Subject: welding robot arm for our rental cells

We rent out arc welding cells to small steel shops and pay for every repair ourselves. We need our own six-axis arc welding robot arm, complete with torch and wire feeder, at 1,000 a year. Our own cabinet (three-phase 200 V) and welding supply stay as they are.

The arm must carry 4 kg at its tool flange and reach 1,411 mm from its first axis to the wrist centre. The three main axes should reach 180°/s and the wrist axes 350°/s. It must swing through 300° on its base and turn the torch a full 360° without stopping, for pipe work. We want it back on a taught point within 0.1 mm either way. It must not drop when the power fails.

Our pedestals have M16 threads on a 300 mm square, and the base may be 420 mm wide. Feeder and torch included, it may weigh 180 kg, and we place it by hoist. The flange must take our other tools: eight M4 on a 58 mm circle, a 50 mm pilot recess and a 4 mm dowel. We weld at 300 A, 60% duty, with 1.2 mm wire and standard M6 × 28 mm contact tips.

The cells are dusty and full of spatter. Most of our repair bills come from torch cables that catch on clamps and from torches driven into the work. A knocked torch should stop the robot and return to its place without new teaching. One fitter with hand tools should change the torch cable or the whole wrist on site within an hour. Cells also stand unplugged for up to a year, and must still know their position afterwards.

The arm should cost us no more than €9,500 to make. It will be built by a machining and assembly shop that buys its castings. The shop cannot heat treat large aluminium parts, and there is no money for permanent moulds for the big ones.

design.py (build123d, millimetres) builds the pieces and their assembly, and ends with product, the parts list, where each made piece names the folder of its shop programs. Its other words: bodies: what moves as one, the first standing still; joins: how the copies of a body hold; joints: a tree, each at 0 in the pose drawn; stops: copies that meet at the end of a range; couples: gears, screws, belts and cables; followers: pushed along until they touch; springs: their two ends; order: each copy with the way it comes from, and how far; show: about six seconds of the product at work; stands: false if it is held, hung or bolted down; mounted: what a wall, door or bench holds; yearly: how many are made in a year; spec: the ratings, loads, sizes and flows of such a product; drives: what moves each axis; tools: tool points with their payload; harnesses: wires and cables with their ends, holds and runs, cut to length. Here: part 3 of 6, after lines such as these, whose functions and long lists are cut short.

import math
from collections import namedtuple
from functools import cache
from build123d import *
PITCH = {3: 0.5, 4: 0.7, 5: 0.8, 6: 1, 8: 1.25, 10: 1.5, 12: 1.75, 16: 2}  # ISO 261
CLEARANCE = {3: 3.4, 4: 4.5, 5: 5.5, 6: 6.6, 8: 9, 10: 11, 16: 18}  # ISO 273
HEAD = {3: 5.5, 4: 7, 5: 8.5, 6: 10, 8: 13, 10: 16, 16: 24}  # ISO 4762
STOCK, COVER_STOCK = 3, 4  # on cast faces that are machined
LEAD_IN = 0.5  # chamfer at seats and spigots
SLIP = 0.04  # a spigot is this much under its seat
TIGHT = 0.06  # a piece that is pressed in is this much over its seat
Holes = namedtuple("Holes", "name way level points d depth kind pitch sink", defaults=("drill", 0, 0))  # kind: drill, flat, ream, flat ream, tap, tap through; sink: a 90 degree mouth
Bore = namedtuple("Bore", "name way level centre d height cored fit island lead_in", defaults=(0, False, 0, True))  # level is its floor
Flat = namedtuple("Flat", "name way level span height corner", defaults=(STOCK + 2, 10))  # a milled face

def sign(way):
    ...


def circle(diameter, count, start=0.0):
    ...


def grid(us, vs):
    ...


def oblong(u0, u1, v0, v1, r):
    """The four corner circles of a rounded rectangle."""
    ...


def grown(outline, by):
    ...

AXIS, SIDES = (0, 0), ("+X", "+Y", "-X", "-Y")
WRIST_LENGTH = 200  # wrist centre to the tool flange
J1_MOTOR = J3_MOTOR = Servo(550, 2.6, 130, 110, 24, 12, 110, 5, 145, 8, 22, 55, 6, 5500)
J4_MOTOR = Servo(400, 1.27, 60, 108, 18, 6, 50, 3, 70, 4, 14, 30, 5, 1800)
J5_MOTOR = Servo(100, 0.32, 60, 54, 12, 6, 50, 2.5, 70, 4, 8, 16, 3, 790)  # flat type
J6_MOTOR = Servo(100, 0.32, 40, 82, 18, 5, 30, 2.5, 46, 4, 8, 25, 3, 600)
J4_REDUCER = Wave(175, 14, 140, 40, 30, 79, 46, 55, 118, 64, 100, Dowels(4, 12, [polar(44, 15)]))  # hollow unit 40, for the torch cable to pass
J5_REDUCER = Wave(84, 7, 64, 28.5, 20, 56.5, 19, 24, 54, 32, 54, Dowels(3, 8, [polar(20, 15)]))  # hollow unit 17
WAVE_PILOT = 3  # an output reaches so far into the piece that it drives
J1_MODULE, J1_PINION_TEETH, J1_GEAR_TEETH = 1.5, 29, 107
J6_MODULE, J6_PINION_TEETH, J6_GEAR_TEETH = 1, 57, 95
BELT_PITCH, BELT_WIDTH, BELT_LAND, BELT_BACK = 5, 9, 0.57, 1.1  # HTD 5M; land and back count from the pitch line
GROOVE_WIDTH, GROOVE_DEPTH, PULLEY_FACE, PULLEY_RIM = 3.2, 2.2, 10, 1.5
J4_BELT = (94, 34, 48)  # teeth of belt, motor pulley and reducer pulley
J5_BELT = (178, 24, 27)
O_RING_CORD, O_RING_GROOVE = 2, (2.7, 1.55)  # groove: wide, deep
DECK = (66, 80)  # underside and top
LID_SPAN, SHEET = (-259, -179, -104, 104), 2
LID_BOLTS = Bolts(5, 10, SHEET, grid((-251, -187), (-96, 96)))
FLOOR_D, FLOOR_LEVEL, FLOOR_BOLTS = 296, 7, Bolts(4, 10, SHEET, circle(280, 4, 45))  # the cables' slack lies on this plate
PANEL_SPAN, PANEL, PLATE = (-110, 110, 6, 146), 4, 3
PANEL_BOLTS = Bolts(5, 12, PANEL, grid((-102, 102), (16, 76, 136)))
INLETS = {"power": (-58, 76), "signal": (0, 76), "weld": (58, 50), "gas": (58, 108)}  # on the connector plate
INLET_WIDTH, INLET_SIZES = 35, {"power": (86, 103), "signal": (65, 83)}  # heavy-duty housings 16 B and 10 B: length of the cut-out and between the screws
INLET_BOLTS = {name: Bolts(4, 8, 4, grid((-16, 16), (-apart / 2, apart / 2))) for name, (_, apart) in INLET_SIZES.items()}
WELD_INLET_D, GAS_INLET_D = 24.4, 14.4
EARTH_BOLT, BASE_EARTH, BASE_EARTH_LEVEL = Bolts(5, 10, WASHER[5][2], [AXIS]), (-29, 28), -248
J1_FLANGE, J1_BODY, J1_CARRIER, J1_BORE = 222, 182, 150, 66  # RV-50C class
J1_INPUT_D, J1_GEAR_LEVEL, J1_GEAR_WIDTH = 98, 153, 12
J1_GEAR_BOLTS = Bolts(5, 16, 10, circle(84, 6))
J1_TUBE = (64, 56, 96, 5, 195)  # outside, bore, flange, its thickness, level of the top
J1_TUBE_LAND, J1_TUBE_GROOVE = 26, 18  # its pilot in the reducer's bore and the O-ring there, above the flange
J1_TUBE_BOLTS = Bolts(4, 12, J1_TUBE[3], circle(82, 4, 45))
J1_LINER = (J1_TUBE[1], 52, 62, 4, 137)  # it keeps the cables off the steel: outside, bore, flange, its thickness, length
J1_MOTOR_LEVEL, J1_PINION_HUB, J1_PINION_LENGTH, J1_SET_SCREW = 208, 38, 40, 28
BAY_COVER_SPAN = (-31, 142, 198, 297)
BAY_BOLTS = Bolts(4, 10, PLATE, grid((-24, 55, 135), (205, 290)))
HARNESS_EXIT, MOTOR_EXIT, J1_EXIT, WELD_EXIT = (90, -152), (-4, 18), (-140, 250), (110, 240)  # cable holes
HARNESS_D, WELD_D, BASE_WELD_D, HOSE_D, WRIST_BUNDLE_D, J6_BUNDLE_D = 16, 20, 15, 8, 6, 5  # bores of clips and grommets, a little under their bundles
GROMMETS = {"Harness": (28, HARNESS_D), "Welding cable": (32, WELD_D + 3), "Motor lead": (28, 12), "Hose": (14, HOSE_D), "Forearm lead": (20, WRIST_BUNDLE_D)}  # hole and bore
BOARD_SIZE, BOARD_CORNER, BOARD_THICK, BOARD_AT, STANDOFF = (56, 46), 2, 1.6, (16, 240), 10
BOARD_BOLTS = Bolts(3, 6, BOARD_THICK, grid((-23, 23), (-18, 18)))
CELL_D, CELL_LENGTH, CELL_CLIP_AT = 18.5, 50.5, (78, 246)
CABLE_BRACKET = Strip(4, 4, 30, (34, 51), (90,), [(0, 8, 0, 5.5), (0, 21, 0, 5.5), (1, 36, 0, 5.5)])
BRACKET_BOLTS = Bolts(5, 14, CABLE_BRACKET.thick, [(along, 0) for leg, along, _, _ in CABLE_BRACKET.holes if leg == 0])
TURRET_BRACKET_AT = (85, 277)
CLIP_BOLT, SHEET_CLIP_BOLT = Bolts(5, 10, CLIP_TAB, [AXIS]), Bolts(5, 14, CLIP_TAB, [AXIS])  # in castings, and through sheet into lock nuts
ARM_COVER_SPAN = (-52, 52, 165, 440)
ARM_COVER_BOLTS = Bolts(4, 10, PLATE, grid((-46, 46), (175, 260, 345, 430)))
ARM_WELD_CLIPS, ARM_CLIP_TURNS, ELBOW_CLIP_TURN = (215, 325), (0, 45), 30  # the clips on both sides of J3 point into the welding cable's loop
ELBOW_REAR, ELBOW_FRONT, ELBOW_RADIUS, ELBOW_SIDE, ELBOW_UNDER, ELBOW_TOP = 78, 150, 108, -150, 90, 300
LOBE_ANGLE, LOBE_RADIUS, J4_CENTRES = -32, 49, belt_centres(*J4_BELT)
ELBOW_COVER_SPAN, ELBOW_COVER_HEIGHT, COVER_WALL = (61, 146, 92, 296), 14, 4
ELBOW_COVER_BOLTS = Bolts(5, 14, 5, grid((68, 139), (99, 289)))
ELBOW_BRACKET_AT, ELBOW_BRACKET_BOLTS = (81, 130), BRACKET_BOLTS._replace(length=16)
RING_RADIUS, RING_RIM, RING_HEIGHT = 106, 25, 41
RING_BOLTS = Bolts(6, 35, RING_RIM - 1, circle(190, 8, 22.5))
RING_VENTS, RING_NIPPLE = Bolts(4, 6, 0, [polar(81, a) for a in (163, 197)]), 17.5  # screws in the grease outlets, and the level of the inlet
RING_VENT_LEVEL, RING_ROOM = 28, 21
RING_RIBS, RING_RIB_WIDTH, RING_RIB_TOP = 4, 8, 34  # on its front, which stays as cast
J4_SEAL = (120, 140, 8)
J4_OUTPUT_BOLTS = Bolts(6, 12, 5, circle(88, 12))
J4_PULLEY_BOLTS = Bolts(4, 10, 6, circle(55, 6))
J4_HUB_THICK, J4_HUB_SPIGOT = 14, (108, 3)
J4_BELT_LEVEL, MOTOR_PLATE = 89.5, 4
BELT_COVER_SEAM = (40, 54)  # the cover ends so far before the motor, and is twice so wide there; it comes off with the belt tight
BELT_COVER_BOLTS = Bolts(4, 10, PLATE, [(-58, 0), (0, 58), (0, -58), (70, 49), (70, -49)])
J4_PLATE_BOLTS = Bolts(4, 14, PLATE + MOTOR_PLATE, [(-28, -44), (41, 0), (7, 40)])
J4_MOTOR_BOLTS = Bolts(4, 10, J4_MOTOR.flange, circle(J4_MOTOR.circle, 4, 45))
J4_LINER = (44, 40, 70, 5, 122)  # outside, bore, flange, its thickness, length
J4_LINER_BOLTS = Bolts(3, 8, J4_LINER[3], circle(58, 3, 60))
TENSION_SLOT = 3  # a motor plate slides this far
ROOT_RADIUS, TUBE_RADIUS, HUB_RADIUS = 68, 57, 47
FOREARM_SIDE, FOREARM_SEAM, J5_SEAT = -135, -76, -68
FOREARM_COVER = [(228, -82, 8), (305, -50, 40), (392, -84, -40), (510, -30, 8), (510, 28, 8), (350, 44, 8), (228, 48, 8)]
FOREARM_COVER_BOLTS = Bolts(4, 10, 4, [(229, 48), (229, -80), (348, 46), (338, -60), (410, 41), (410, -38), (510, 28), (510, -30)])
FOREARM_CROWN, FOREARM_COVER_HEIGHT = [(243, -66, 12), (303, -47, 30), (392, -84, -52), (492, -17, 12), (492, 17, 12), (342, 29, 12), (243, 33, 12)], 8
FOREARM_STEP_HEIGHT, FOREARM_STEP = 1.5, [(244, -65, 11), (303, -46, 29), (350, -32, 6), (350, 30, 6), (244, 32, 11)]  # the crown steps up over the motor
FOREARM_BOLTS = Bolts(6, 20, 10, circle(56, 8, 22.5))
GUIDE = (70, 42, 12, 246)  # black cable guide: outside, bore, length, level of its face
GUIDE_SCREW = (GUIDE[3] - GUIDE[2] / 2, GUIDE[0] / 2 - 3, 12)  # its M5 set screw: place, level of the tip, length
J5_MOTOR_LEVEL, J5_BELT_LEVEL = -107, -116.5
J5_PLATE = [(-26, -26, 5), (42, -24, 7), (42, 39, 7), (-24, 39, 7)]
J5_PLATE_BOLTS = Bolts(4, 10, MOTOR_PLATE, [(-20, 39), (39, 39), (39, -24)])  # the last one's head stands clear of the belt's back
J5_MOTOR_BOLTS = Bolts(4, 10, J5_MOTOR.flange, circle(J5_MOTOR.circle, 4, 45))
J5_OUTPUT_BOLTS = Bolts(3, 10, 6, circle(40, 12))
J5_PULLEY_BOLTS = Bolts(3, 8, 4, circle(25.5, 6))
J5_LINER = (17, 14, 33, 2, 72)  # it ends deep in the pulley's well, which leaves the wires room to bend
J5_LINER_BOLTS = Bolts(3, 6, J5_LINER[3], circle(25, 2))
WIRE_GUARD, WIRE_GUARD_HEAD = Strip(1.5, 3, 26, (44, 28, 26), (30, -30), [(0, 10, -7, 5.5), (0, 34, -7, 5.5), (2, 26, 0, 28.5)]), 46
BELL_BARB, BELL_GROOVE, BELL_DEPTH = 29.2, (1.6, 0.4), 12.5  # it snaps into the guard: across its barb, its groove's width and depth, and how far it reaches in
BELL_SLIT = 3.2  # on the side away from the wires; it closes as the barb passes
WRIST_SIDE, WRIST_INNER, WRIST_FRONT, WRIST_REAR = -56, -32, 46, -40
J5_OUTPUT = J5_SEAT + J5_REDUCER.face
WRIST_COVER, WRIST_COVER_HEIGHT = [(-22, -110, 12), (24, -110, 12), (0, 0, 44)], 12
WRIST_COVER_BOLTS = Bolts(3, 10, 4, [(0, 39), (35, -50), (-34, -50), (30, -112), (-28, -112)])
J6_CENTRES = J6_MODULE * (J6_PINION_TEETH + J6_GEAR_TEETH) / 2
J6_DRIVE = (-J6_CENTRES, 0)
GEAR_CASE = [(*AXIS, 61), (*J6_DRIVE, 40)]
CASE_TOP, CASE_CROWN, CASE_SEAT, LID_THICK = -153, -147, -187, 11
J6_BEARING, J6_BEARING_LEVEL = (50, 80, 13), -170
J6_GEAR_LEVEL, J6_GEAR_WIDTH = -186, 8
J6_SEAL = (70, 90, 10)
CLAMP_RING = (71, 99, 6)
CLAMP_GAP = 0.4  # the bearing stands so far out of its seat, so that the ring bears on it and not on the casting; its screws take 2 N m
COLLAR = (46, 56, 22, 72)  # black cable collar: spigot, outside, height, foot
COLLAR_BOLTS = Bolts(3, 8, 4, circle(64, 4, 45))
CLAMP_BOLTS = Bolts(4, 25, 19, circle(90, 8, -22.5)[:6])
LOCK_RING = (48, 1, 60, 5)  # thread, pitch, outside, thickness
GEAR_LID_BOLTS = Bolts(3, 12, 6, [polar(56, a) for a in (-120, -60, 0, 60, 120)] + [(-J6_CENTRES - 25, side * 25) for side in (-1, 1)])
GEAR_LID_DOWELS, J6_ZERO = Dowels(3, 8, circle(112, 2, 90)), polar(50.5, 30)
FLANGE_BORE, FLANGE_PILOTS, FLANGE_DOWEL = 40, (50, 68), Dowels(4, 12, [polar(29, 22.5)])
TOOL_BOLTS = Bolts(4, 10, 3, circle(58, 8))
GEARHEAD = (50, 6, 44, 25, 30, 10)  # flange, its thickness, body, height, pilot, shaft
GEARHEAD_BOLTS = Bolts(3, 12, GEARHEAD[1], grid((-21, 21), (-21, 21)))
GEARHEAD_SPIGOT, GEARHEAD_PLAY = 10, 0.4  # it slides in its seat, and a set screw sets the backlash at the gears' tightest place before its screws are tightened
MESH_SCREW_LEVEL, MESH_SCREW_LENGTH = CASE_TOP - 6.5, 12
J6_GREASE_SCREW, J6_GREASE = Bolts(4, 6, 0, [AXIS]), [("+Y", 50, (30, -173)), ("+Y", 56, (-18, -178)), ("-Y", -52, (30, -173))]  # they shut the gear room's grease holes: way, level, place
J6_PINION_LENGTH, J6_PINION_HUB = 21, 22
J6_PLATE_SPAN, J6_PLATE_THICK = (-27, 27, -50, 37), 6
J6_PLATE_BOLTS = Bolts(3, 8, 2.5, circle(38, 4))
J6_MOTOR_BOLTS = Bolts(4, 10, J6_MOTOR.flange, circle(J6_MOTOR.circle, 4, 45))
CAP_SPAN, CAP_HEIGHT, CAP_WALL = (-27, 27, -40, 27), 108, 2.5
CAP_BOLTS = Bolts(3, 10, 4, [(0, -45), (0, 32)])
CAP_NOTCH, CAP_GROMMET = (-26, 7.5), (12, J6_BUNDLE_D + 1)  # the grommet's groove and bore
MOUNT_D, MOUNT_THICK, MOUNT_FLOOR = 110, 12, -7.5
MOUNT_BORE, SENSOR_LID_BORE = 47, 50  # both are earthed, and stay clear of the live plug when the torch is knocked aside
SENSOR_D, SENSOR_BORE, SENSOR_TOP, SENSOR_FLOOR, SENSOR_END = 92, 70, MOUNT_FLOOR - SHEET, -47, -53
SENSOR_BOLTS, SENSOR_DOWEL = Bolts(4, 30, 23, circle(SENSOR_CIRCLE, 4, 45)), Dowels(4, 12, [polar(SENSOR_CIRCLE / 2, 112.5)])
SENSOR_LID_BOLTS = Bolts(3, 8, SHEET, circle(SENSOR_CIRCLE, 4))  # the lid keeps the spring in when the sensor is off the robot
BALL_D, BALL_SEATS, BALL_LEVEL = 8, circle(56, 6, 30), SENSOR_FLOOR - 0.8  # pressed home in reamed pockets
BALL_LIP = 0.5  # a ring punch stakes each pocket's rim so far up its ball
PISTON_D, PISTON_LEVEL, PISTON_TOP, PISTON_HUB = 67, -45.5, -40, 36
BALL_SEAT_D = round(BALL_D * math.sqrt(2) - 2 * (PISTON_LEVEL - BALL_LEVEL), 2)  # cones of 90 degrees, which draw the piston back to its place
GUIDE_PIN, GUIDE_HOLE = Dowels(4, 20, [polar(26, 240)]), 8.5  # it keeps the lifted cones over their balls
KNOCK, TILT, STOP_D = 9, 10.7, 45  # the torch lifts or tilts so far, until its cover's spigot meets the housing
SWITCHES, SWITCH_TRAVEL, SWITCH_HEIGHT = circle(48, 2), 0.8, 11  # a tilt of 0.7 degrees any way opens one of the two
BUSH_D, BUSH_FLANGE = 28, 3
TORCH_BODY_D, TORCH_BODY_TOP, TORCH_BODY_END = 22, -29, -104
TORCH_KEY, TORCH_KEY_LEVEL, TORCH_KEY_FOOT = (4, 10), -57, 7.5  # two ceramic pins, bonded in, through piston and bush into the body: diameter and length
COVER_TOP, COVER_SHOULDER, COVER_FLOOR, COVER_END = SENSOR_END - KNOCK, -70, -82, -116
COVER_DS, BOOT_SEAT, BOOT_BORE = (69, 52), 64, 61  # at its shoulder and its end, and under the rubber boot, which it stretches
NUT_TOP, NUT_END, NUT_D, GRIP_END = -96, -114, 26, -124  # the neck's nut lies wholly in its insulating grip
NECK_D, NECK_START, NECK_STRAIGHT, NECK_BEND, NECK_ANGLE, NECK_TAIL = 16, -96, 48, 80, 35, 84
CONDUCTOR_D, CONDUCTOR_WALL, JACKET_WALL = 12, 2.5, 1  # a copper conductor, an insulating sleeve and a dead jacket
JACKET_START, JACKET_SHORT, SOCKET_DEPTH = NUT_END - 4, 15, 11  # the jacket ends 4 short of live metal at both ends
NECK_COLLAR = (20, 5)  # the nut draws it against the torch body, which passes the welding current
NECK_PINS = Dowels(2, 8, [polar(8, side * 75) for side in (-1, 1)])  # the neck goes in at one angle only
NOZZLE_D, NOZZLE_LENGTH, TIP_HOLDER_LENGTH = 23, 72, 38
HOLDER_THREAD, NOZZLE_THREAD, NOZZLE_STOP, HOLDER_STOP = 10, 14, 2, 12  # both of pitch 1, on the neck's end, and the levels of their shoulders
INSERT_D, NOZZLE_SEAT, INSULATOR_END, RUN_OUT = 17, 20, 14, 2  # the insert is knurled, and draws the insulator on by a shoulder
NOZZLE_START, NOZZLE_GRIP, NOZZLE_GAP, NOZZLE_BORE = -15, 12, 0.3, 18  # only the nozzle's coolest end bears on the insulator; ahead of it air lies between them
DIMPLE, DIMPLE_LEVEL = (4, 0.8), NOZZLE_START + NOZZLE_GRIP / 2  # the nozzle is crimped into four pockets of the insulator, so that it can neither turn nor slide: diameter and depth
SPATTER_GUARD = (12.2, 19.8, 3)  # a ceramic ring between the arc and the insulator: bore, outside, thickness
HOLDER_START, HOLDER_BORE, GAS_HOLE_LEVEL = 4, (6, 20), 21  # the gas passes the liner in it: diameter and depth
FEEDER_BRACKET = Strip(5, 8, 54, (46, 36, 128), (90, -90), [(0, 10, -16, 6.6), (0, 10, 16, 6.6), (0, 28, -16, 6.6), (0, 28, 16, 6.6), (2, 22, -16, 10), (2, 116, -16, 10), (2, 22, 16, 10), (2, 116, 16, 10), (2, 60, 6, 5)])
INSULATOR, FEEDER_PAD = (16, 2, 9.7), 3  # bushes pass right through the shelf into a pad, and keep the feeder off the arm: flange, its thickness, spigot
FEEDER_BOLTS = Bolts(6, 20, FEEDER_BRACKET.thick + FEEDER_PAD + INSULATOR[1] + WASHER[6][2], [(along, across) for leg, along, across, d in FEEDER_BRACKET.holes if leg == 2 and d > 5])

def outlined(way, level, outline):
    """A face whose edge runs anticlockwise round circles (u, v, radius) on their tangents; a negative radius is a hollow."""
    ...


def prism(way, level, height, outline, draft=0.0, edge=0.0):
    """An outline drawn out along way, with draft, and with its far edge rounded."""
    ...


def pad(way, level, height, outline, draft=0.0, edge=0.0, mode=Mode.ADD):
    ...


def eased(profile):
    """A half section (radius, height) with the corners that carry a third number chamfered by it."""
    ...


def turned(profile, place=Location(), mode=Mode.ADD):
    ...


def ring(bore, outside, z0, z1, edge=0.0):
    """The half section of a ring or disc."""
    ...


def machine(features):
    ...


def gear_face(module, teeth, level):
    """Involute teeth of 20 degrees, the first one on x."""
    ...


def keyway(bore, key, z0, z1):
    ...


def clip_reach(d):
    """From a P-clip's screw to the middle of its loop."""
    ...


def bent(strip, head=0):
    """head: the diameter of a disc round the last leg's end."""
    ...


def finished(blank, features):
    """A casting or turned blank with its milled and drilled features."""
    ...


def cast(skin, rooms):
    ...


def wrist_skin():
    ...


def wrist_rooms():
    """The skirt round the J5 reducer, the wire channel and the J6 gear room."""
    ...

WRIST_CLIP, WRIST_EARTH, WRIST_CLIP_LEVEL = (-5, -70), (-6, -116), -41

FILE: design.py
WRIST_CUTS = [
    Flat("lid face", "-Z", CASE_SEAT, (-135, 80, -80, 80), 3, 25),
    Bore("gear room", "-Z", J6_BEARING_LEVEL + CLAMP_GAP, AXIS, 102, J6_BEARING_LEVEL + CLAMP_GAP - CASE_SEAT, 62),
    Bore("bearing seat", "-Z", J6_BEARING_LEVEL + J6_BEARING[2], AXIS, J6_BEARING[1], J6_BEARING[2] - CLAMP_GAP, 62, True),
    Bore("room for the lock ring", "-Z", CASE_CROWN - 4, AXIS, CLAMP_RING[0], 7),
    Bore("cable bore", "-Z", CASE_CROWN + 1, AXIS, COLLAR[0], 6),
    Bore("pinion room", "-Z", CASE_TOP - 11, J6_DRIVE, 63, CASE_TOP - 11 - CASE_SEAT),
    Bore("gearhead seat", "-Z", CASE_TOP + 3, J6_DRIVE, GEARHEAD[4] + GEARHEAD_PLAY, 14, fit=True),
    GEAR_LID_BOLTS.tapped("-Z", CASE_SEAT), GEAR_LID_DOWELS.reamed("-Z", CASE_SEAT),
    Bore("skirt face", "-Y", FOREARM_SEAM + 1, AXIS, 2 * HUB_RADIUS + 4, 3, 80),
    Bore("skirt", "-Y", J5_OUTPUT - 8, AXIS, J5_REDUCER.flange + 3, J5_OUTPUT - 9 - FOREARM_SEAM, 58),
    Bore("room for the J5 case", "-Y", J5_OUTPUT - WAVE_PILOT, AXIS, J5_REDUCER.body + 2, 8 - WAVE_PILOT),
    Bore("J5 output seat", "-Y", J5_OUTPUT, AXIS, J5_REDUCER.pilot, WAVE_PILOT, fit=True), J5_REDUCER.dowel.reamed("-Y", J5_OUTPUT, J5_OUTPUT_BOLTS.grip),
    Bore("room for the input shaft", "-Y", J5_OUTPUT + 2, AXIS, J5_REDUCER.shaft + 2, 2),
    Holes("liner seat", "-Y", J5_OUTPUT + 2, [AXIS], J5_LINER[0], 7, "ream"),
    Flat("cover face", "+Y", WRIST_INNER, (-62, 66, -134, 66), 3),
    Bore("screw face", "+Y", J5_OUTPUT + J5_OUTPUT_BOLTS.grip, AXIS, 50, 10),
    J5_OUTPUT_BOLTS.through("+Y", J5_OUTPUT), J5_LINER_BOLTS.tapped("+Y", J5_OUTPUT + J5_OUTPUT_BOLTS.grip, J5_OUTPUT_BOLTS.grip), WRIST_COVER_BOLTS.tapped("+Y", WRIST_INNER),
    Flat("clip face", "+Y", WRIST_CLIP_LEVEL, (-15, 16, WRIST_CLIP[1] - 12, WRIST_CLIP[1] + 12), 2, 5), CLIP_BOLT.about(WRIST_CLIP).tapped("+Y", WRIST_CLIP_LEVEL),
    Flat("earth face", "+Y", WRIST_CLIP_LEVEL, (WRIST_EARTH[0] - 7, WRIST_EARTH[0] + 7, WRIST_EARTH[1] - 7, WRIST_EARTH[1] + 20), 2, 5), EARTH_BOLT.about(WRIST_EARTH).tapped("+Y", WRIST_CLIP_LEVEL),
    *[cut for way, level, at in J6_GREASE for cut in (J6_GREASE_SCREW.about(at).sunk(way, level, 6), J6_GREASE_SCREW.about(at).tapped(way, level, 12))],
    Flat("gearhead face", "+Z", CASE_TOP, (-J6_CENTRES - 32, -J6_CENTRES + 26, -27, 27), 7, 5),
    GEARHEAD_BOLTS.about(J6_DRIVE).tapped("+Z", CASE_TOP), COLLAR_BOLTS.tapped("-Z", CASE_CROWN - 4, 4),
    CLAMP_BOLTS.sunk("+Z", J6_BEARING_LEVEL, 5), CLAMP_BOLTS.through("+Z", J6_BEARING_LEVEL),
]
MESH_SCREW_END = J6_DRIVE[0] - (GEARHEAD[4] - SLIP) / 2 - MESH_SCREW_LENGTH
CASE_REAR = J6_DRIVE[0] - GEAR_CASE[1][2]
WRIST_JIG_CUTS = [
    Holes("way to the mesh screw", "-X", CASE_REAR, [(0, MESH_SCREW_LEVEL)], 5, MESH_SCREW_END - CASE_REAR, "flat"),
    Holes("mesh screw thread", "-X", MESH_SCREW_END, [(0, MESH_SCREW_LEVEL)], 4, MESH_SCREW_LENGTH, "tap through", PITCH[4]),
    Holes("J5 zeroing holes", "+Z", 54, grid((-6, 6), [-66.5]), 3, 6, "ream"), Holes("hole in the hub", "+X", HUB_RADIUS, [(-44, 0)], 4, 6, "flat"),
]


def make_wrist_body():
    return finished(cast(wrist_skin(), wrist_rooms()), WRIST_CUTS + WRIST_JIG_CUTS)


# ---------------------------------------------------------------- cast and moulded covers
def dished(way, rim, crown, height, flange, wall):
    """A cover as cast, and its hollow: a flat rim on level 0, with stock under it, and a crown."""
    with BuildPart() as part:
        pad(way, -COVER_STOCK * sign(way), flange + COVER_STOCK + 0.5, rim, 2)
        pad(way, 0, height, crown, 10, min(height - flange - 1, 5))
    return part.part, [prism(way, -(COVER_STOCK + 1) * sign(way), height - wall + COVER_STOCK + 1, grown(crown, -wall), 10, 2)]


def cover_cuts(way, span, bolts):
    back = "+-"[way[0] == "+"] + way[1]
    return [Flat("joint face", back, 0, span, COVER_STOCK, 25), Holes("screw spot faces", way, sign(way) * (bolts.grip + 8), bolts.points, HEAD[bolts.m] + 1.5, 8, "flat"), bolts.through(way, 0)]


ELBOW_COVER_CUTS = cover_cuts("-Y", (45, 165, 70, 315), ELBOW_COVER_BOLTS) + [
    Holes("bracket clearance holes", "-Y", -ELBOW_COVER_HEIGHT, BRACKET_BOLTS.about(ELBOW_BRACKET_AT).points, CLEARANCE[5], COVER_WALL + 1)]
FOREARM_COVER_CUTS = cover_cuts("-Y", (200, 540, -110, 75), FOREARM_COVER_BOLTS)
WRIST_COVER_CUTS = cover_cuts("+Y", (-60, 60, -140, 60), WRIST_COVER_BOLTS)


def elbow_cover_casting():
    x0, x1, z0, z1 = ELBOW_COVER_SPAN
    return dished("-Y", oblong(*ELBOW_COVER_SPAN, 7), oblong(x0 + 6, x1 - 6, z0 + 8, z1 - 8, 22), ELBOW_COVER_HEIGHT, ELBOW_COVER_BOLTS.grip, COVER_WALL + 1)


def forearm_cover_casting():
    outside, hollows = dished("-Y", FOREARM_COVER, FOREARM_CROWN, FOREARM_COVER_HEIGHT, FOREARM_COVER_BOLTS.grip, COVER_WALL)
    with BuildPart() as part:
        add(outside)
        pad("-Y", 2 - FOREARM_COVER_HEIGHT, 2 + FOREARM_STEP_HEIGHT, FOREARM_STEP, 10, 1)
    return part.part, hollows + [prism("-Y", COVER_WALL + 1 - FOREARM_COVER_HEIGHT, 1 + FOREARM_STEP_HEIGHT, grown(FOREARM_STEP, -COVER_WALL - 1), 10)]


def wrist_cover_casting():
    return dished("+Y", WRIST_COVER, [(1, -96, 23), (0, 0, 34)], WRIST_COVER_HEIGHT, WRIST_COVER_BOLTS.grip, COVER_WALL)


def make_elbow_cover():
    return finished(cast(*elbow_cover_casting()), ELBOW_COVER_CUTS)


def make_forearm_cover():
    return finished(cast(*forearm_cover_casting()), FOREARM_COVER_CUTS)


def make_wrist_cover():
    return finished(cast(*wrist_cover_casting()), WRIST_COVER_CUTS)


RING_INSIDE = [(J4_SEAL[0] / 2 + 1.5, RING_HEIGHT), (J4_SEAL[0] / 2 + 1.5, RING_HEIGHT - 2), (J4_SEAL[1] / 2, RING_HEIGHT - 2), (J4_SEAL[1] / 2, 30.5, LEAD_IN),
               (J4_REDUCER.body / 2 + 1.5, 30.5), (J4_REDUCER.body / 2 + 1.5, RING_ROOM), (J4_REDUCER.flange / 2 + SLIP, RING_ROOM), (J4_REDUCER.flange / 2 + SLIP, 0, LEAD_IN)]
RING_OUTSIDE = [(RING_RADIUS, 0, 1), (RING_RADIUS, RING_RIM - 2), (RING_RADIUS - 3, RING_RIM + 1), (78, RING_RIB_TOP), (75, RING_HEIGHT, 1)]  # as turned, over the ribs
RING_VENT_CUTS = [RING_BOLTS.sunk("+Z", 0, 3)._replace(d=12), RING_VENTS.sunk("+Z", RING_VENT_LEVEL, 9), RING_VENTS.tapped("+Z", RING_VENT_LEVEL, RING_VENT_LEVEL - RING_ROOM)]
RING_CUTS = [
    RING_BOLTS.through("+Z", 0),
    Holes("nipple thread", "+X", RING_RADIUS, [(0, RING_NIPPLE)], 6, 8, "tap", PITCH[6]), Holes("grease way", "+X", RING_RADIUS, [(0, RING_NIPPLE)], 3, 20),
]


def lathe_piece(profile, features=()):
    with BuildPart() as part:
        with BuildSketch(Plane.XZ):
            Polygon(*eased(profile), align=None)
        revolve(axis=Axis.Z)
        machine(features)
    return part.part


def ring_hollows():
    """The cast hollows between the ribs of the J4 ring."""
    half, top = RING_RIB_WIDTH / 2, RING_HEIGHT + 6
    with BuildPart() as part:
        turned([(87, RING_RIM), (RING_RADIUS + 6, RING_RIM), (RING_RADIUS + 6, top), (78, top), (80, 31)])
        rib = prism("+X", 70, 50, [(-half - 1, RING_RIM - 1, 0), (half + 1, RING_RIM - 1, 0), (half - 2, top + 1, 0), (2 - half, top + 1, 0)])
        add([Rot(0, 0, 360 * k / RING_RIBS) * rib for k in range(RING_RIBS)], mode=Mode.SUBTRACT)
    return part.part


def make_j4_ring():
    return finished(cast(lathe_piece(RING_OUTSIDE + RING_INSIDE), [ring_hollows()]), RING_VENT_CUTS + RING_CUTS)

def motor_cap_parts():
    """The J6 motor's cap: its outside with two ears, and its hollow with the wires' notch."""
    (y, z), r = CAP_NOTCH, CAP_GROMMET[0] / 2
    with BuildPart() as outside:
        pad("+Z", 0, CAP_HEIGHT, oblong(*CAP_SPAN, 8), 1, 5)
        pad("+Z", 0, CAP_BOLTS.grip, [(*at, 5) for at in CAP_BOLTS.points], 1)
    with BuildPart() as hollow:
        pad("+Z", -1, CAP_HEIGHT - CAP_WALL + 1, grown(oblong(*CAP_SPAN, 8), -CAP_WALL), 1, 2.5)
        pad("+X", CAP_SPAN[1] - 10, 12, [(y - r - 0.3, -1, 0), (y + r + 0.3, -1, 0), (y, z, r)])
    return outside.part, hollow.part


def make_motor_cap():
    outside, hollow = motor_cap_parts()
    return finished(cast(outside, [hollow]), [CAP_BOLTS.through("+Z", 0)])


# ---------------------------------------------------------------- sheet and plate
def plate(outline, thick, holes=(), windows=()):
    """holes: (points, diameter); windows: outlines."""
    with BuildPart() as part:
        with BuildSketch():
            add(outlined("+Z", 0, outline))
            for points, d in holes:
                with Locations(*points):
                    Circle(d / 2, mode=Mode.SUBTRACT)
            for window in windows:
                add(outlined("+Z", 0, window), mode=Mode.SUBTRACT)
        extrude(amount=thick)
    return part.part


def clear(bolts):
    return bolts.points, CLEARANCE[bolts.m]


def slots(bolts):
    return [[(u + side * TENSION_SLOT / 2, v, CLEARANCE[bolts.m] / 2) for side in (-1, 1)] for u, v in bolts.points]


INLET_THREADS = INLET_BOLTS["power"]._replace(points=[at for name, bolts in INLET_BOLTS.items() for at in bolts.about(INLETS[name]).points])
BAY_COVER_HOLES = BRACKET_BOLTS.about(TURRET_BRACKET_AT).points + [CELL_CLIP_AT]
ARM_COVER_HOLES = [(-clip_reach(WELD_D), z) for z in ARM_WELD_CLIPS]


def make_floor_plate():
    with BuildPart() as part:
        with BuildSketch():
            Circle(FLOOR_D / 2)
            with Locations(*FLOOR_BOLTS.points):
                Circle(CLEARANCE[FLOOR_BOLTS.m] / 2, mode=Mode.SUBTRACT)
        extrude(amount=SHEET)
    return part.part


def make_base_lid():
    return plate(oblong(*LID_SPAN, 4), SHEET, [clear(LID_BOLTS)])


def make_connector_plate():
    places = [(*INLETS[name], length) for name, (length, _) in INLET_SIZES.items()]
    cutouts = [oblong(u - INLET_WIDTH / 2, u + INLET_WIDTH / 2, v - length / 2, v + length / 2, 2) for u, v, length in places]
    return plate(oblong(*PANEL_SPAN, 4), PANEL, [clear(PANEL_BOLTS), (INLET_THREADS.points, 4), ([INLETS["weld"]], WELD_INLET_D), ([INLETS["gas"]], GAS_INLET_D)], cutouts)


def make_bay_cover():
    return plate(oblong(*BAY_COVER_SPAN, 5), PLATE, [clear(BAY_BOLTS), (BAY_COVER_HOLES, CLEARANCE[5]), (BOARD_BOLTS.about(BOARD_AT).points, 3), ([WELD_EXIT], GROMMETS["Welding cable"][0])])


def make_arm_cover():
    return plate(oblong(*ARM_COVER_SPAN, 6), PLATE, [clear(ARM_COVER_BOLTS), (ARM_COVER_HOLES, CLEARANCE[5])])


def make_belt_cover():
    edge, half = J4_CENTRES - BELT_COVER_SEAM[0] - 0.3, BELT_COVER_SEAM[1]
    return plate([(*AXIS, 66), (edge, -half, 0), (edge, half, 0)], PLATE, [clear(BELT_COVER_BOLTS), ([AXIS], J4_LINER[0] + 0.3), (J4_LINER_BOLTS.points, J4_LINER_BOLTS.m)])


def make_motor_spacer():
    edge, half = BELT_COVER_SEAM
    holes = [clear(J4_PLATE_BOLTS), ([AXIS], 64), (J4_MOTOR_BOLTS.points, 9)]  # for the pulley, and notches for the tips of the motor's screws
    return plate([(-edge, -half, 0), (*AXIS, LOBE_RADIUS - 1), (-edge, half, 0)], PLATE, holes)


def make_sensor_lid():
    with BuildPart() as part:
        with BuildSketch():
            Circle(SENSOR_D / 2 - 0.3)
            for points, d in (([AXIS], SENSOR_LID_BORE), clear(SENSOR_BOLTS), clear(SENSOR_LID_BOLTS), (SENSOR_DOWEL.points, CLEARANCE[SENSOR_DOWEL.d])):
                with Locations(*points):
                    Circle(d / 2, mode=Mode.SUBTRACT)
        extrude(amount=SHEET)
    return part.part


def make_feeder_pad():
    half = FEEDER_BRACKET.width / 2 + 5
    return plate(oblong(2, FEEDER_BRACKET.legs[2] + 5, -half, half, 4), FEEDER_PAD, [(FEEDER_BOLTS.points, 10)])


def make_j4_motor_plate():
    outline = [(*at, 8) for at in sorted(J4_PLATE_BOLTS.points + [at for at in J4_MOTOR_BOLTS.points if max(at) > 0], key=lambda at: math.atan2(at[1], at[0]))]
    return plate(outline, MOTOR_PLATE, [([AXIS], J4_MOTOR.pilot + 0.3), (J4_MOTOR_BOLTS.points, 4)], slots(J4_PLATE_BOLTS))


def make_j5_motor_plate():
    return plate(J5_PLATE, MOTOR_PLATE, [([AXIS], J5_MOTOR.pilot + 0.3), (J5_MOTOR_BOLTS.points, 4)], slots(J5_PLATE_BOLTS))


@cache
def make_cable_bracket():
    return bent(CABLE_BRACKET)


def make_wire_guard():
    return bent(WIRE_GUARD, WIRE_GUARD_HEAD)


def make_feeder_bracket():
    return bent(FEEDER_BRACKET)


J6_PLATE_CUTS = [
    Bore("motor seat", "+Z", -0.5, AXIS, J6_MOTOR.pilot, J6_PLATE_THICK + 0.5, fit=True),
    J6_PLATE_BOLTS.sunk("+Z", 0, J6_PLATE_THICK - J6_PLATE_BOLTS.grip), J6_PLATE_BOLTS.through("+Z", 0),
    J6_MOTOR_BOLTS.tapped("+Z", J6_PLATE_THICK, J6_PLATE_THICK), CAP_BOLTS.tapped("+Z", J6_PLATE_THICK, J6_PLATE_THICK),
]
GEAR_LID_CUTS = [
    Bore("seal seat", "+Z", LID_THICK - J6_SEAL[2], AXIS, J6_SEAL[1], J6_SEAL[2], fit=True), Bore("way for the flange", "+Z", -0.5, AXIS, J6_SEAL[0] + 10, LID_THICK - J6_SEAL[2] + 0.5),
    GEAR_LID_DOWELS._replace(points=GEAR_LID_DOWELS.points[:1]).reamed("+Z", LID_THICK), GEAR_LID_DOWELS.slotted("+Z", LID_THICK, 1),
    Holes("J6 zeroing hole", "-Z", 0, [J6_ZERO], 4, 6, "ream"), Bore("room for the pinion's screw", "+Z", LID_THICK - 7, J6_DRIVE, 24, 7),
    GEAR_LID_BOLTS.sunk("-Z", LID_THICK, LID_THICK - GEAR_LID_BOLTS.grip), GEAR_LID_BOLTS.through("-Z", LID_THICK),
]


def make_j6_motor_plate():
    return finished(plate(oblong(*J6_PLATE_SPAN, 8), J6_PLATE_THICK), J6_PLATE_CUTS)


def make_gear_lid():
    return finished(plate(GEAR_CASE, LID_THICK), GEAR_LID_CUTS)


def make_battery_board():
    w, h = BOARD_SIZE
    return plate(oblong(-w / 2, w / 2, -h / 2, h / 2, BOARD_CORNER), BOARD_THICK, [(BOARD_BOLTS.points, 3.2)])


# ---------------------------------------------------------------- turned pieces, gears and pulleys, but for the flange and the torch
def flanged_tube(outside, bore, flange, thick, length, fit=0.0, pilot=None):
    """Outside and inside of a cable tube whose flange lies under level 0."""
    r, edge = (outside + fit) / 2, min((outside - bore) / 4 - 0.2, 1.5)
    root = [(pilot[0] / 2, 0), (pilot[0] / 2, pilot[1]), (r, pilot[1] + 2)] if pilot else [(r, 0)]
    return [(flange / 2, -thick, LEAD_IN), (flange / 2, 0), *root, (r, length, LEAD_IN)], [(bore / 2, length, edge), (bore / 2, -thick, 1.5)]


def spanner_holes(radius, level):
    """For a DIN 1810 B hook spanner."""
    return [Holes("spanner hole", way, sign(way) * radius, [(0, level)], 4, 2.5, "flat") for way in ("+Y", "-Y")]


def key_holes(d, depth):
    return [Holes("key hole", way, sign(way) * d / 2, [(0, TORCH_KEY_LEVEL)], TORCH_KEY[0], depth, "ream") for way in ("+Y", "-Y")]


def pulley_radius(teeth):
    return teeth * BELT_PITCH / math.tau - BELT_LAND


def pulley_blank(teeth, unit, bolts, reach):
    """A pulley that sits on a hollow unit's input; level 0 is that shaft's end, and the belt's middle lies at reach."""
    r, low, top, well = pulley_radius(teeth), reach - PULLEY_FACE / 2, reach + PULLEY_FACE / 2, bolts.points[0][0] + HEAD[bolts.m] / 2 + 0.5
    outside = [(unit.hub / 2 + 3, -3, LEAD_IN), (unit.hub / 2 + 3, low - PULLEY_RIM), (r + 3, low - PULLEY_RIM), (r + 3, low), (r, low), (r, top)]
    return outside, [(well, top), (well, bolts.grip), (unit.bore / 2, bolts.grip), (unit.bore / 2, 0), (unit.hub / 2, 0), (unit.hub / 2, -3, LEAD_IN)]


def grooves(teeth, z0, height):
    with BuildSketch(Plane.XY.offset(z0)) as slots_:
        with PolarLocations(pulley_radius(teeth) - GROOVE_DEPTH + 4, teeth):
            SlotOverall(8, GROOVE_WIDTH)
    extrude(slots_.sketch, height, mode=Mode.SUBTRACT)


J4_INPUT_END, J5_INPUT_END = ELBOW_FRONT + J4_REDUCER.face + 1 - J4_REDUCER.length, J5_SEAT + J5_REDUCER.face + 1 - J5_REDUCER.length
J4_PULLEY_REACH, J5_PULLEY_REACH = J4_INPUT_END - J4_BELT_LEVEL, J5_INPUT_END - J5_BELT_LEVEL
GEAR_LOW, GEAR_HIGH = J6_GEAR_LEVEL + WRIST_LENGTH, J6_GEAR_LEVEL + WRIST_LENGTH + J6_GEAR_WIDTH
RACE_LOW, RACE_HIGH = J6_BEARING_LEVEL + WRIST_LENGTH, J6_BEARING_LEVEL + WRIST_LENGTH + J6_BEARING[2]
NECK_FLOOR, COLLAR_END = NECK_START + O_RING_GROOVE[1], TORCH_BODY_END - NECK_COLLAR[1]
INSULATOR_SPIGOT = FEEDER_BRACKET.thick + FEEDER_PAD - 0.3
NOZZLE_END, NOZZLE_LEDGE = NOZZLE_START + NOZZLE_LENGTH, INSULATOR_END + SPATTER_GUARD[2] + 0.2
J1_PINION_TIP, J1_GEAR_TIP = J1_MODULE * (J1_PINION_TEETH + 2) / 2, J1_MODULE * (J1_GEAR_TEETH + 2) / 2
J6_PINION_TIP, J6_GEAR_TIP = J6_MODULE * (J6_PINION_TEETH + 2) / 2, J6_MODULE * (J6_GEAR_TEETH + 2) / 2

# Each turned piece: its outside from the bottom up, and its inside from the top down, as (radius, level, chamfer).
TURNED = {
    "j1 tube": flanged_tube(*J1_TUBE[:4], J1_TUBE[4] - DECK[0], -SLIP, (J1_BORE - SLIP, J1_TUBE_LAND)),
    "j1 liner": flanged_tube(*J1_LINER, TIGHT),
    "j4 liner": flanged_tube(*J4_LINER),
    "j5 liner": flanged_tube(*J5_LINER, -0.1),
    "bell mouth": ([(10.5, -BELL_DEPTH), (12.5, -5), (BELL_BARB / 2, -2.2), (BELL_BARB / 2, 0), (17.5, 0), (17.5, 1, LEAD_IN)],
                   [(14.5, 1), (12.5, -0.3), (10.5, -3.5), (J5_LINER[0] / 2 + 0.4, -9), (J5_LINER[0] / 2 + 0.4, -BELL_DEPTH, LEAD_IN)]),
    "cable guide": ([(GUIDE[0] / 2 - 0.1, 0, LEAD_IN), (GUIDE[0] / 2 - 0.1, GUIDE[2], LEAD_IN)], [(GUIDE[1] / 2, GUIDE[2], 5), (GUIDE[1] / 2, 0, 2)]),
    "cable collar": ([(COLLAR[0] / 2 - 0.1, -3, LEAD_IN), (COLLAR[0] / 2 - 0.1, 0), (COLLAR[3] / 2, 0), (COLLAR[3] / 2, COLLAR_BOLTS.grip, LEAD_IN), (COLLAR[1] / 2, COLLAR_BOLTS.grip), (COLLAR[1] / 2, COLLAR[2], 1)],
                     [(FLANGE_BORE / 2 + 0.5, COLLAR[2], 1), (FLANGE_BORE / 2 + 0.5, -3)]),
    "j1 pinion": ([(J1_PINION_TIP, 0), (J1_PINION_TIP, J1_GEAR_WIDTH + 2), (J1_PINION_HUB / 2, J1_GEAR_WIDTH + 2), (J1_PINION_HUB / 2, J1_PINION_LENGTH, LEAD_IN)],
                  [(J1_MOTOR.shaft / 2, J1_PINION_LENGTH, LEAD_IN), (J1_MOTOR.shaft / 2, 0)]),
    "j1 gear": ([(J1_GEAR_TIP, 0), (J1_GEAR_TIP, J1_GEAR_WIDTH)], [(J1_BORE / 2 + 1, J1_GEAR_WIDTH), (J1_BORE / 2 + 1, 2), (J1_INPUT_D / 2, 2), (J1_INPUT_D / 2, 0, LEAD_IN)]),
    "j4 hub": ([(J4_SEAL[0] / 2, -WAVE_PILOT, LEAD_IN), (J4_SEAL[0] / 2, J4_HUB_THICK - J4_HUB_SPIGOT[1], 1), (J4_HUB_SPIGOT[0] / 2 - 0.06, J4_HUB_THICK - J4_HUB_SPIGOT[1]), (J4_HUB_SPIGOT[0] / 2 - 0.06, J4_HUB_THICK, LEAD_IN)],
               [(J4_REDUCER.bore / 2, J4_HUB_THICK), (J4_REDUCER.bore / 2, 2), (J4_REDUCER.shaft / 2 + 6, 2), (J4_REDUCER.shaft / 2 + 6, 0), (J4_REDUCER.pilot / 2, 0), (J4_REDUCER.pilot / 2, -WAVE_PILOT, LEAD_IN)]),
    "j4 pulley": pulley_blank(J4_BELT[2], J4_REDUCER, J4_PULLEY_BOLTS, J4_PULLEY_REACH),
    "j5 pulley": pulley_blank(J5_BELT[2], J5_REDUCER, J5_PULLEY_BOLTS, J5_PULLEY_REACH),
    "hollow flange": ([(FLANGE_PILOTS[1] / 2, 0, 0.3), (FLANGE_PILOTS[1] / 2, 2), (J6_SEAL[0] / 2, 3), (J6_SEAL[0] / 2, GEAR_LOW), (J6_GEAR_TIP, GEAR_LOW), (J6_GEAR_TIP, GEAR_HIGH), (29, GEAR_HIGH), (29, RACE_LOW),
                       (J6_BEARING[0] / 2, RACE_LOW), (J6_BEARING[0] / 2, RACE_HIGH - 3, LEAD_IN), (LOCK_RING[0] / 2, RACE_HIGH - 3), (LOCK_RING[0] / 2, RACE_HIGH + LOCK_RING[3], 0.7)],
                      [(FLANGE_BORE / 2, RACE_HIGH + LOCK_RING[3]), (FLANGE_BORE / 2, 4), (FLANGE_PILOTS[0] / 2, 4), (FLANGE_PILOTS[0] / 2, 0, LEAD_IN)]),
    "j6 pinion": ([(J6_PINION_TIP, 0), (J6_PINION_TIP, J6_GEAR_WIDTH), (J6_PINION_HUB / 2, J6_GEAR_WIDTH), (J6_PINION_HUB / 2, J6_PINION_LENGTH, LEAD_IN)], [(GEARHEAD[5] / 2, J6_PINION_LENGTH, LEAD_IN), (GEARHEAD[5] / 2, 0)]),
    "clamp ring": ([(CLAMP_RING[1] / 2, 0, LEAD_IN), (CLAMP_RING[1] / 2, CLAMP_RING[2], LEAD_IN)], [(CLAMP_RING[0] / 2, CLAMP_RING[2]), (CLAMP_RING[0] / 2, 0)]),
    "lock ring": ([(LOCK_RING[2] / 2, 0, LEAD_IN), (LOCK_RING[2] / 2, LOCK_RING[3], LEAD_IN)], [(LOCK_RING[0] / 2, LOCK_RING[3]), (LOCK_RING[0] / 2, 0)]),
    "torch mount": ([(MOUNT_D / 2, -MOUNT_THICK, 2), (MOUNT_D / 2, 0, LEAD_IN), ((FLANGE_PILOTS[0] - SLIP) / 2, 0), ((FLANGE_PILOTS[0] - SLIP) / 2, 3, LEAD_IN)],
                    [(MOUNT_BORE / 2, 3), (MOUNT_BORE / 2, MOUNT_FLOOR), (SENSOR_D / 2, MOUNT_FLOOR), (SENSOR_D / 2, -MOUNT_THICK, LEAD_IN)]),
    "sensor housing": ([(37, SENSOR_END), ((SENSOR_D - SLIP) / 2, SENSOR_END + 9), ((SENSOR_D - SLIP) / 2, SENSOR_TOP, LEAD_IN)], [(SENSOR_BORE / 2, SENSOR_TOP, LEAD_IN), (SENSOR_BORE / 2, SENSOR_FLOOR), (21, SENSOR_FLOOR), (21, SENSOR_END)]),
    "sensor piston": ([(PISTON_HUB / 2, COVER_TOP, LEAD_IN), (PISTON_HUB / 2, PISTON_LEVEL, LEAD_IN), (PISTON_D / 2, PISTON_LEVEL, 1.5), (PISTON_D / 2, PISTON_TOP, LEAD_IN)], [(BUSH_D / 2, PISTON_TOP, LEAD_IN), (BUSH_D / 2, COVER_TOP)]),
    "insulating bush": ([(BUSH_D / 2 - 0.05, COVER_TOP + 0.3, LEAD_IN), (BUSH_D / 2 - 0.05, PISTON_TOP), (18.5, PISTON_TOP), (18.5, PISTON_TOP + BUSH_FLANGE)],
                        [(TORCH_BODY_D / 2 + 0.05, PISTON_TOP + BUSH_FLANGE, LEAD_IN), (TORCH_BODY_D / 2 + 0.05, COVER_TOP + 0.3)]),
    "torch body": ([(TORCH_BODY_D / 2, TORCH_BODY_END, 0.8), (TORCH_BODY_D / 2, PISTON_TOP + BUSH_FLANGE), (15, PISTON_TOP + BUSH_FLANGE), (15, TORCH_BODY_TOP, LEAD_IN)],
                   [(8, TORCH_BODY_TOP), (8, TORCH_BODY_TOP - 18), (7.25, TORCH_BODY_TOP - 18), (7.25, TORCH_BODY_TOP - 24), (4, TORCH_BODY_TOP - 24), (4, NECK_FLOOR), (CONDUCTOR_D / 2 + 0.05, NECK_FLOOR), (CONDUCTOR_D / 2 + 0.05, TORCH_BODY_END, 0.3)]),
    "body nut": ([(16, COVER_FLOOR - 10, LEAD_IN), (16, COVER_FLOOR, LEAD_IN)], [(TORCH_BODY_D / 2, COVER_FLOOR), (TORCH_BODY_D / 2, COVER_FLOOR - 10)]),
    "torch cover": ([(COVER_DS[1] / 2, COVER_END, 2), (COVER_DS[0] / 2, COVER_SHOULDER), (BOOT_SEAT / 2, COVER_SHOULDER), (BOOT_SEAT / 2, COVER_TOP - 3, 1), (STOP_D / 2, COVER_TOP - 3), (STOP_D / 2, COVER_TOP)],
                    [(TORCH_BODY_D / 2 + 0.05, COVER_TOP, LEAD_IN), (TORCH_BODY_D / 2 + 0.05, COVER_FLOOR), (16.5, COVER_FLOOR), (16.5, COVER_END)]),
    "neck nut": ([((NUT_D + TIGHT) / 2, NUT_END, LEAD_IN), ((NUT_D + TIGHT) / 2, NUT_TOP, LEAD_IN)],
                 [(TORCH_BODY_D / 2, NUT_TOP), (TORCH_BODY_D / 2, NUT_TOP - 10), (10.25, NUT_TOP - 10), (10.25, COLLAR_END), (NECK_D / 2 + 0.25, COLLAR_END), (NECK_D / 2 + 0.25, NUT_END)]),
    "nut grip": ([(15, GRIP_END, 1), (15, COVER_END), (16, COVER_END + 1), (16, NUT_TOP, LEAD_IN)], [(NUT_D / 2, NUT_TOP, LEAD_IN), (NUT_D / 2, NUT_END), (NECK_D / 2 + 0.05, NUT_END), (NECK_D / 2 + 0.05, GRIP_END, LEAD_IN)]),
    "neck collar": ([(NECK_D / 2, NUT_END, LEAD_IN), (NECK_D / 2, COLLAR_END), (NECK_COLLAR[0] / 2, COLLAR_END), (NECK_COLLAR[0] / 2, TORCH_BODY_END)], [(CONDUCTOR_D / 2 + 0.05, TORCH_BODY_END), (CONDUCTOR_D / 2 + 0.05, NUT_END, 0.3)]),
    "feeder insulator": ([(INSULATOR[2] / 2, -INSULATOR_SPIGOT, 0.3), (INSULATOR[2] / 2, 0), (INSULATOR[0] / 2, 0), (INSULATOR[0] / 2, INSULATOR[1])], [(3.25, INSULATOR[1]), (3.25, -INSULATOR_SPIGOT)]),
    # from the conductor's end onward
    "neck end": ([(NECK_D / 2 - 0.1, -SOCKET_DEPTH), (NECK_D / 2 - 0.1, NOZZLE_STOP), (NOZZLE_THREAD / 2, NOZZLE_STOP), (NOZZLE_THREAD / 2, HOLDER_STOP, 0.6)],
                 [(HOLDER_THREAD / 2 + 0.3, HOLDER_STOP), (HOLDER_THREAD / 2 + 0.3, HOLDER_STOP - RUN_OUT), (HOLDER_THREAD / 2, HOLDER_STOP - RUN_OUT), (HOLDER_THREAD / 2, 0), (CONDUCTOR_D / 2, 0), (CONDUCTOR_D / 2, -SOCKET_DEPTH, 0.3)]),
    "tip holder": ([(HOLDER_THREAD / 2, HOLDER_START, 0.6), (HOLDER_THREAD / 2, HOLDER_STOP), (6, HOLDER_STOP), (6, TIP_HOLDER_LENGTH, 1.5)],
                   [(3, TIP_HOLDER_LENGTH), (3, TIP_HOLDER_LENGTH - 10), (2.5, TIP_HOLDER_LENGTH - 10), (2.5, HOLDER_START + HOLDER_BORE[1] + 0.2), (HOLDER_BORE[0] / 2, HOLDER_START + HOLDER_BORE[1]), (HOLDER_BORE[0] / 2, HOLDER_START)]),
    "nozzle insert": ([((INSERT_D + TIGHT) / 2, NOZZLE_STOP, 0.3), ((INSERT_D + TIGHT) / 2, HOLDER_STOP)],
                      [(NOZZLE_THREAD / 2, HOLDER_STOP), (NOZZLE_THREAD / 2, NOZZLE_STOP + RUN_OUT), (NOZZLE_THREAD / 2 + 0.1, NOZZLE_STOP + RUN_OUT), (NOZZLE_THREAD / 2 + 0.1, NOZZLE_STOP)]),
    "nozzle insulator": ([(12.5, -22, 1), (12.5, NOZZLE_START), ((NOZZLE_SEAT + TIGHT) / 2, NOZZLE_START), ((NOZZLE_SEAT + TIGHT) / 2, NOZZLE_START + NOZZLE_GRIP),
                          (NOZZLE_SEAT / 2 - NOZZLE_GAP, NOZZLE_START + NOZZLE_GRIP + 1), (NOZZLE_SEAT / 2 - NOZZLE_GAP, INSULATOR_END)],
                         [(INSERT_D / 2, INSULATOR_END, 0.3), (INSERT_D / 2, NOZZLE_STOP), (NECK_D / 2 + 0.1, NOZZLE_STOP), (NECK_D / 2 + 0.1, -22, LEAD_IN)]),
    "gas nozzle": ([(NOZZLE_D / 2, NOZZLE_START), (NOZZLE_D / 2, NOZZLE_END - 25), (NOZZLE_D / 2 - 2, NOZZLE_END)],
                   [(8, NOZZLE_END), (8, NOZZLE_END - 6), (NOZZLE_BORE / 2, NOZZLE_END - 25), (NOZZLE_BORE / 2, NOZZLE_LEDGE), (NOZZLE_SEAT / 2, NOZZLE_LEDGE), (NOZZLE_SEAT / 2, NOZZLE_START, 0.3)]),
}
DRILLED = {
    "j1 tube": [J1_TUBE_BOLTS.through("-Z", 0)],
    "j4 liner": [J4_LINER_BOLTS.through("-Z", 0)],
    "j5 liner": [J5_LINER_BOLTS.through("-Z", 0)],
    "cable guide": [Holes("hole for the set screw", "+X", GUIDE[0] / 2, [(0, GUIDE[2] / 2)], 5.2, GUIDE[0] / 2 - GUIDE_SCREW[1], "flat")],
    "cable collar": [Flat("flat beside the wrist's wall", "-Z", COLLAR_BOLTS.grip + 0.5, (-35, 35, -51, WRIST_INNER + 3), COLLAR_BOLTS.grip + 0.5), COLLAR_BOLTS.through("-Z", COLLAR_BOLTS.grip)],
    "j1 pinion": [Holes("set screw thread", "+X", J1_PINION_HUB / 2, [(0, J1_SET_SCREW)], 6, 9, "tap through", PITCH[6])],
    "j1 gear": [J1_GEAR_BOLTS.through("+Z", 2)],
    "j4 hub": [J4_OUTPUT_BOLTS.sunk("+Z", 0, J4_HUB_THICK - J4_OUTPUT_BOLTS.grip), J4_OUTPUT_BOLTS.through("+Z", 0), FOREARM_BOLTS.tapped("+Z", J4_HUB_THICK, J4_HUB_THICK - 2),
               J4_REDUCER.dowel.slotted("+Z", J4_HUB_THICK, 0, J4_HUB_THICK + LEAD_IN)],
    "bell mouth": [Flat("slit", "+X", J5_LINER[0] / 2, (-BELL_SLIT / 2, BELL_SLIT / 2, -BELL_DEPTH - 3, 4), 9.5, 1.5)],
    "j4 pulley": [J4_PULLEY_BOLTS.through("+Z", 0)],
    "j5 pulley": [J5_PULLEY_BOLTS.through("+Z", 0)],
    "hollow flange": [TOOL_BOLTS.tapped("-Z", 0), FLANGE_DOWEL.reamed("-Z", 0)],
    "clamp ring": [CLAMP_BOLTS.tapped("+Z", CLAMP_RING[2], CLAMP_RING[2])],
    "lock ring": [Holes("holes for a pin spanner", "+Z", LOCK_RING[3], circle(54, 4), 3, 3)],
    "torch mount": [TOOL_BOLTS.sunk("-Z", 0, -MOUNT_FLOOR - TOOL_BOLTS.grip), TOOL_BOLTS.through("-Z", 0), SENSOR_BOLTS.tapped("-Z", MOUNT_FLOOR, -MOUNT_FLOOR),
                    Holes("room for the lid's screws", "-Z", MOUNT_FLOOR, SENSOR_LID_BOLTS.points, 6.5, 3.5, "flat"), Holes("J6 zeroing hole", "-Z", -MOUNT_THICK, [J6_ZERO], 4, MOUNT_THICK, "ream"),
                    *[dowel.reamed("-Z", MOUNT_FLOOR, -MOUNT_FLOOR) for dowel in (FLANGE_DOWEL, SENSOR_DOWEL)]],
    "sensor housing": [SENSOR_BOLTS.sunk("-Z", MOUNT_FLOOR, MOUNT_FLOOR - SENSOR_BOLTS.grip - SENSOR_END), SENSOR_BOLTS.through("-Z", MOUNT_FLOOR), SENSOR_LID_BOLTS.tapped("+Z", SENSOR_TOP), SENSOR_DOWEL.reamed("+Z", SENSOR_TOP),
                       Holes("ball pockets", "+Z", SENSOR_FLOOR, BALL_SEATS, BALL_D - TIGHT, SENSOR_FLOOR - BALL_LEVEL + BALL_D / 2, "flat ream"), GUIDE_PIN.reamed("-Z", SENSOR_END, SENSOR_FLOOR - SENSOR_END)],

    "sensor piston": [Holes("ball seats", "-Z", PISTON_LEVEL, BALL_SEATS, 3, PISTON_TOP - PISTON_LEVEL, sink=BALL_SEAT_D), Holes("guide hole", "-Z", PISTON_LEVEL, GUIDE_PIN.points, GUIDE_HOLE, PISTON_TOP - PISTON_LEVEL),
                      Holes("switch threads", "+Z", PISTON_TOP, SWITCHES, 5, PISTON_TOP - PISTON_LEVEL, "tap through", PITCH[5]), *key_holes(PISTON_HUB, 5)],
    "insulating bush": key_holes(BUSH_D, 4),
    "torch body": [*spanner_holes(15, TORCH_BODY_TOP - 3.5), *key_holes(TORCH_BODY_D, TORCH_BODY_D / 2 - TORCH_KEY_FOOT), NECK_PINS.reamed("-Z", TORCH_BODY_END)],
    "body nut": [Holes("holes for a pin spanner", "-Z", COVER_FLOOR - 10, circle(27, 4), 2.5, 3, "flat")],
    "nut grip": spanner_holes(15, GRIP_END + 4),
    "neck collar": [NECK_PINS.reamed("+Z", TORCH_BODY_END, NECK_PINS.length / 2)._replace(kind="flat")],
    "tip holder": [Holes("gas holes", way, 6, [(0, GAS_HOLE_LEVEL)], 2.5, 12) for way in ("+X", "+Y")],
    "nozzle insulator": [Holes("pocket for a dimple", way, sign(way) * (NOZZLE_SEAT + TIGHT) / 2, [(0, DIMPLE_LEVEL)], *DIMPLE, "flat") for way in SIDES],
}


def turned_piece(name):
    outside, inside = TURNED[name]
    return lathe_piece(outside + inside, DRILLED.get(name, ()))


def geared(name, module, teeth, level, width, key=None):
    with BuildPart() as part:
        add(turned_piece(name))
        with BuildSketch(Plane.XY.offset(level)):
            Circle(module * teeth / 2 + 3 * module)
            Circle(module * teeth / 2 - 1.25 * module - 0.3, mode=Mode.SUBTRACT)
        extrude(amount=width, mode=Mode.SUBTRACT)
        with BuildSketch(Plane.XY.offset(level)):
            add(gear_face(module, teeth, 0))
            Circle(module * teeth / 2 - 1.25 * module - 0.6, mode=Mode.SUBTRACT)
        extrude(amount=width)
        if key:
            keyway(*key, -1, 60)
    return part.part


def toothed_pulley(name, teeth, reach):
    with BuildPart() as part:
        add(turned_piece(name))
        grooves(teeth, reach - PULLEY_FACE / 2, PULLEY_FACE)
    return part.part


def make_j1_pinion():
    return geared("j1 pinion", J1_MODULE, J1_PINION_TEETH, 0, J1_GEAR_WIDTH + 2, (J1_MOTOR.shaft, J1_MOTOR.key))


def make_j1_gear():
    return geared("j1 gear", J1_MODULE, J1_GEAR_TEETH, 0, J1_GEAR_WIDTH)


def make_j6_pinion():
    return geared("j6 pinion", J6_MODULE, J6_PINION_TEETH, 0, J6_GEAR_WIDTH, (GEARHEAD[5], 3))


def make_hollow_flange():
    return geared("hollow flange", J6_MODULE, J6_GEAR_TEETH, GEAR_LOW, J6_GEAR_WIDTH)


def make_j4_pulley():
    return toothed_pulley("j4 pulley", J4_BELT[2], J4_PULLEY_REACH)


def make_j5_pulley():
    return toothed_pulley("j5 pulley", J5_BELT[2], J5_PULLEY_REACH)


def make_j1_tube():
    wide, deep = O_RING_GROOVE
    with BuildPart() as part:
        add(turned_piece("j1 tube"))
        turned(ring(J1_BORE - SLIP - 2 * deep, J1_BORE, J1_TUBE_GROOVE, J1_TUBE_GROOVE + wide), mode=Mode.SUBTRACT)
    return part.part


def make_j1_liner():
    return turned_piece("j1 liner")


def make_j4_liner():
    return turned_piece("j4 liner")


def make_j5_liner():
    return turned_piece("j5 liner")


def make_bell_mouth():
    wide, deep = BELL_GROOVE
    with BuildPart() as part:
        add(turned_piece("bell mouth"))
        turned(ring(BELL_BARB - 2 * deep, BELL_BARB + 1, -wide, 0), mode=Mode.SUBTRACT)
    return part.part


def make_cable_guide():
    return turned_piece("cable guide")


def make_cable_collar():
    return turned_piece("cable collar")


def make_j4_hub():
    return turned_piece("j4 hub")


def make_clamp_ring():
    return turned_piece("clamp ring")


def make_lock_ring():
    return turned_piece("lock ring")


def make_torch_mount():
    return turned_piece("torch mount")


def make_sensor_housing():
    """As staked: the metal from a groove round each pocket lies on the ball as a lip."""
    r, top = BALL_D / 2, SENSOR_FLOOR + BALL_LIP
    foot, tip = (math.sqrt(r**2 - (z - BALL_LEVEL) ** 2) for z in (SENSOR_FLOOR, top))
    with BuildPart() as part:
        add(turned_piece("sensor housing"))
        for at in BALL_SEATS:
            turned([(foot, SENSOR_FLOOR), (r + BALL_LIP, SENSOR_FLOOR), (r, top), (tip, top)], Pos(*at))
            turned([(r + BALL_LIP, SENSOR_FLOOR), (r + 0.9, SENSOR_FLOOR - 0.4), (r + 1.3, SENSOR_FLOOR)], Pos(*at), Mode.SUBTRACT)
    return part.part


def make_sensor_piston():
    return turned_piece("sensor piston")


def make_insulating_bush():
    return turned_piece("insulating bush")


def make_torch_body():
    return turned_piece("torch body")


def make_torch_cover():
    return turned_piece("torch cover")


def make_nut_grip():
    return turned_piece("nut grip")
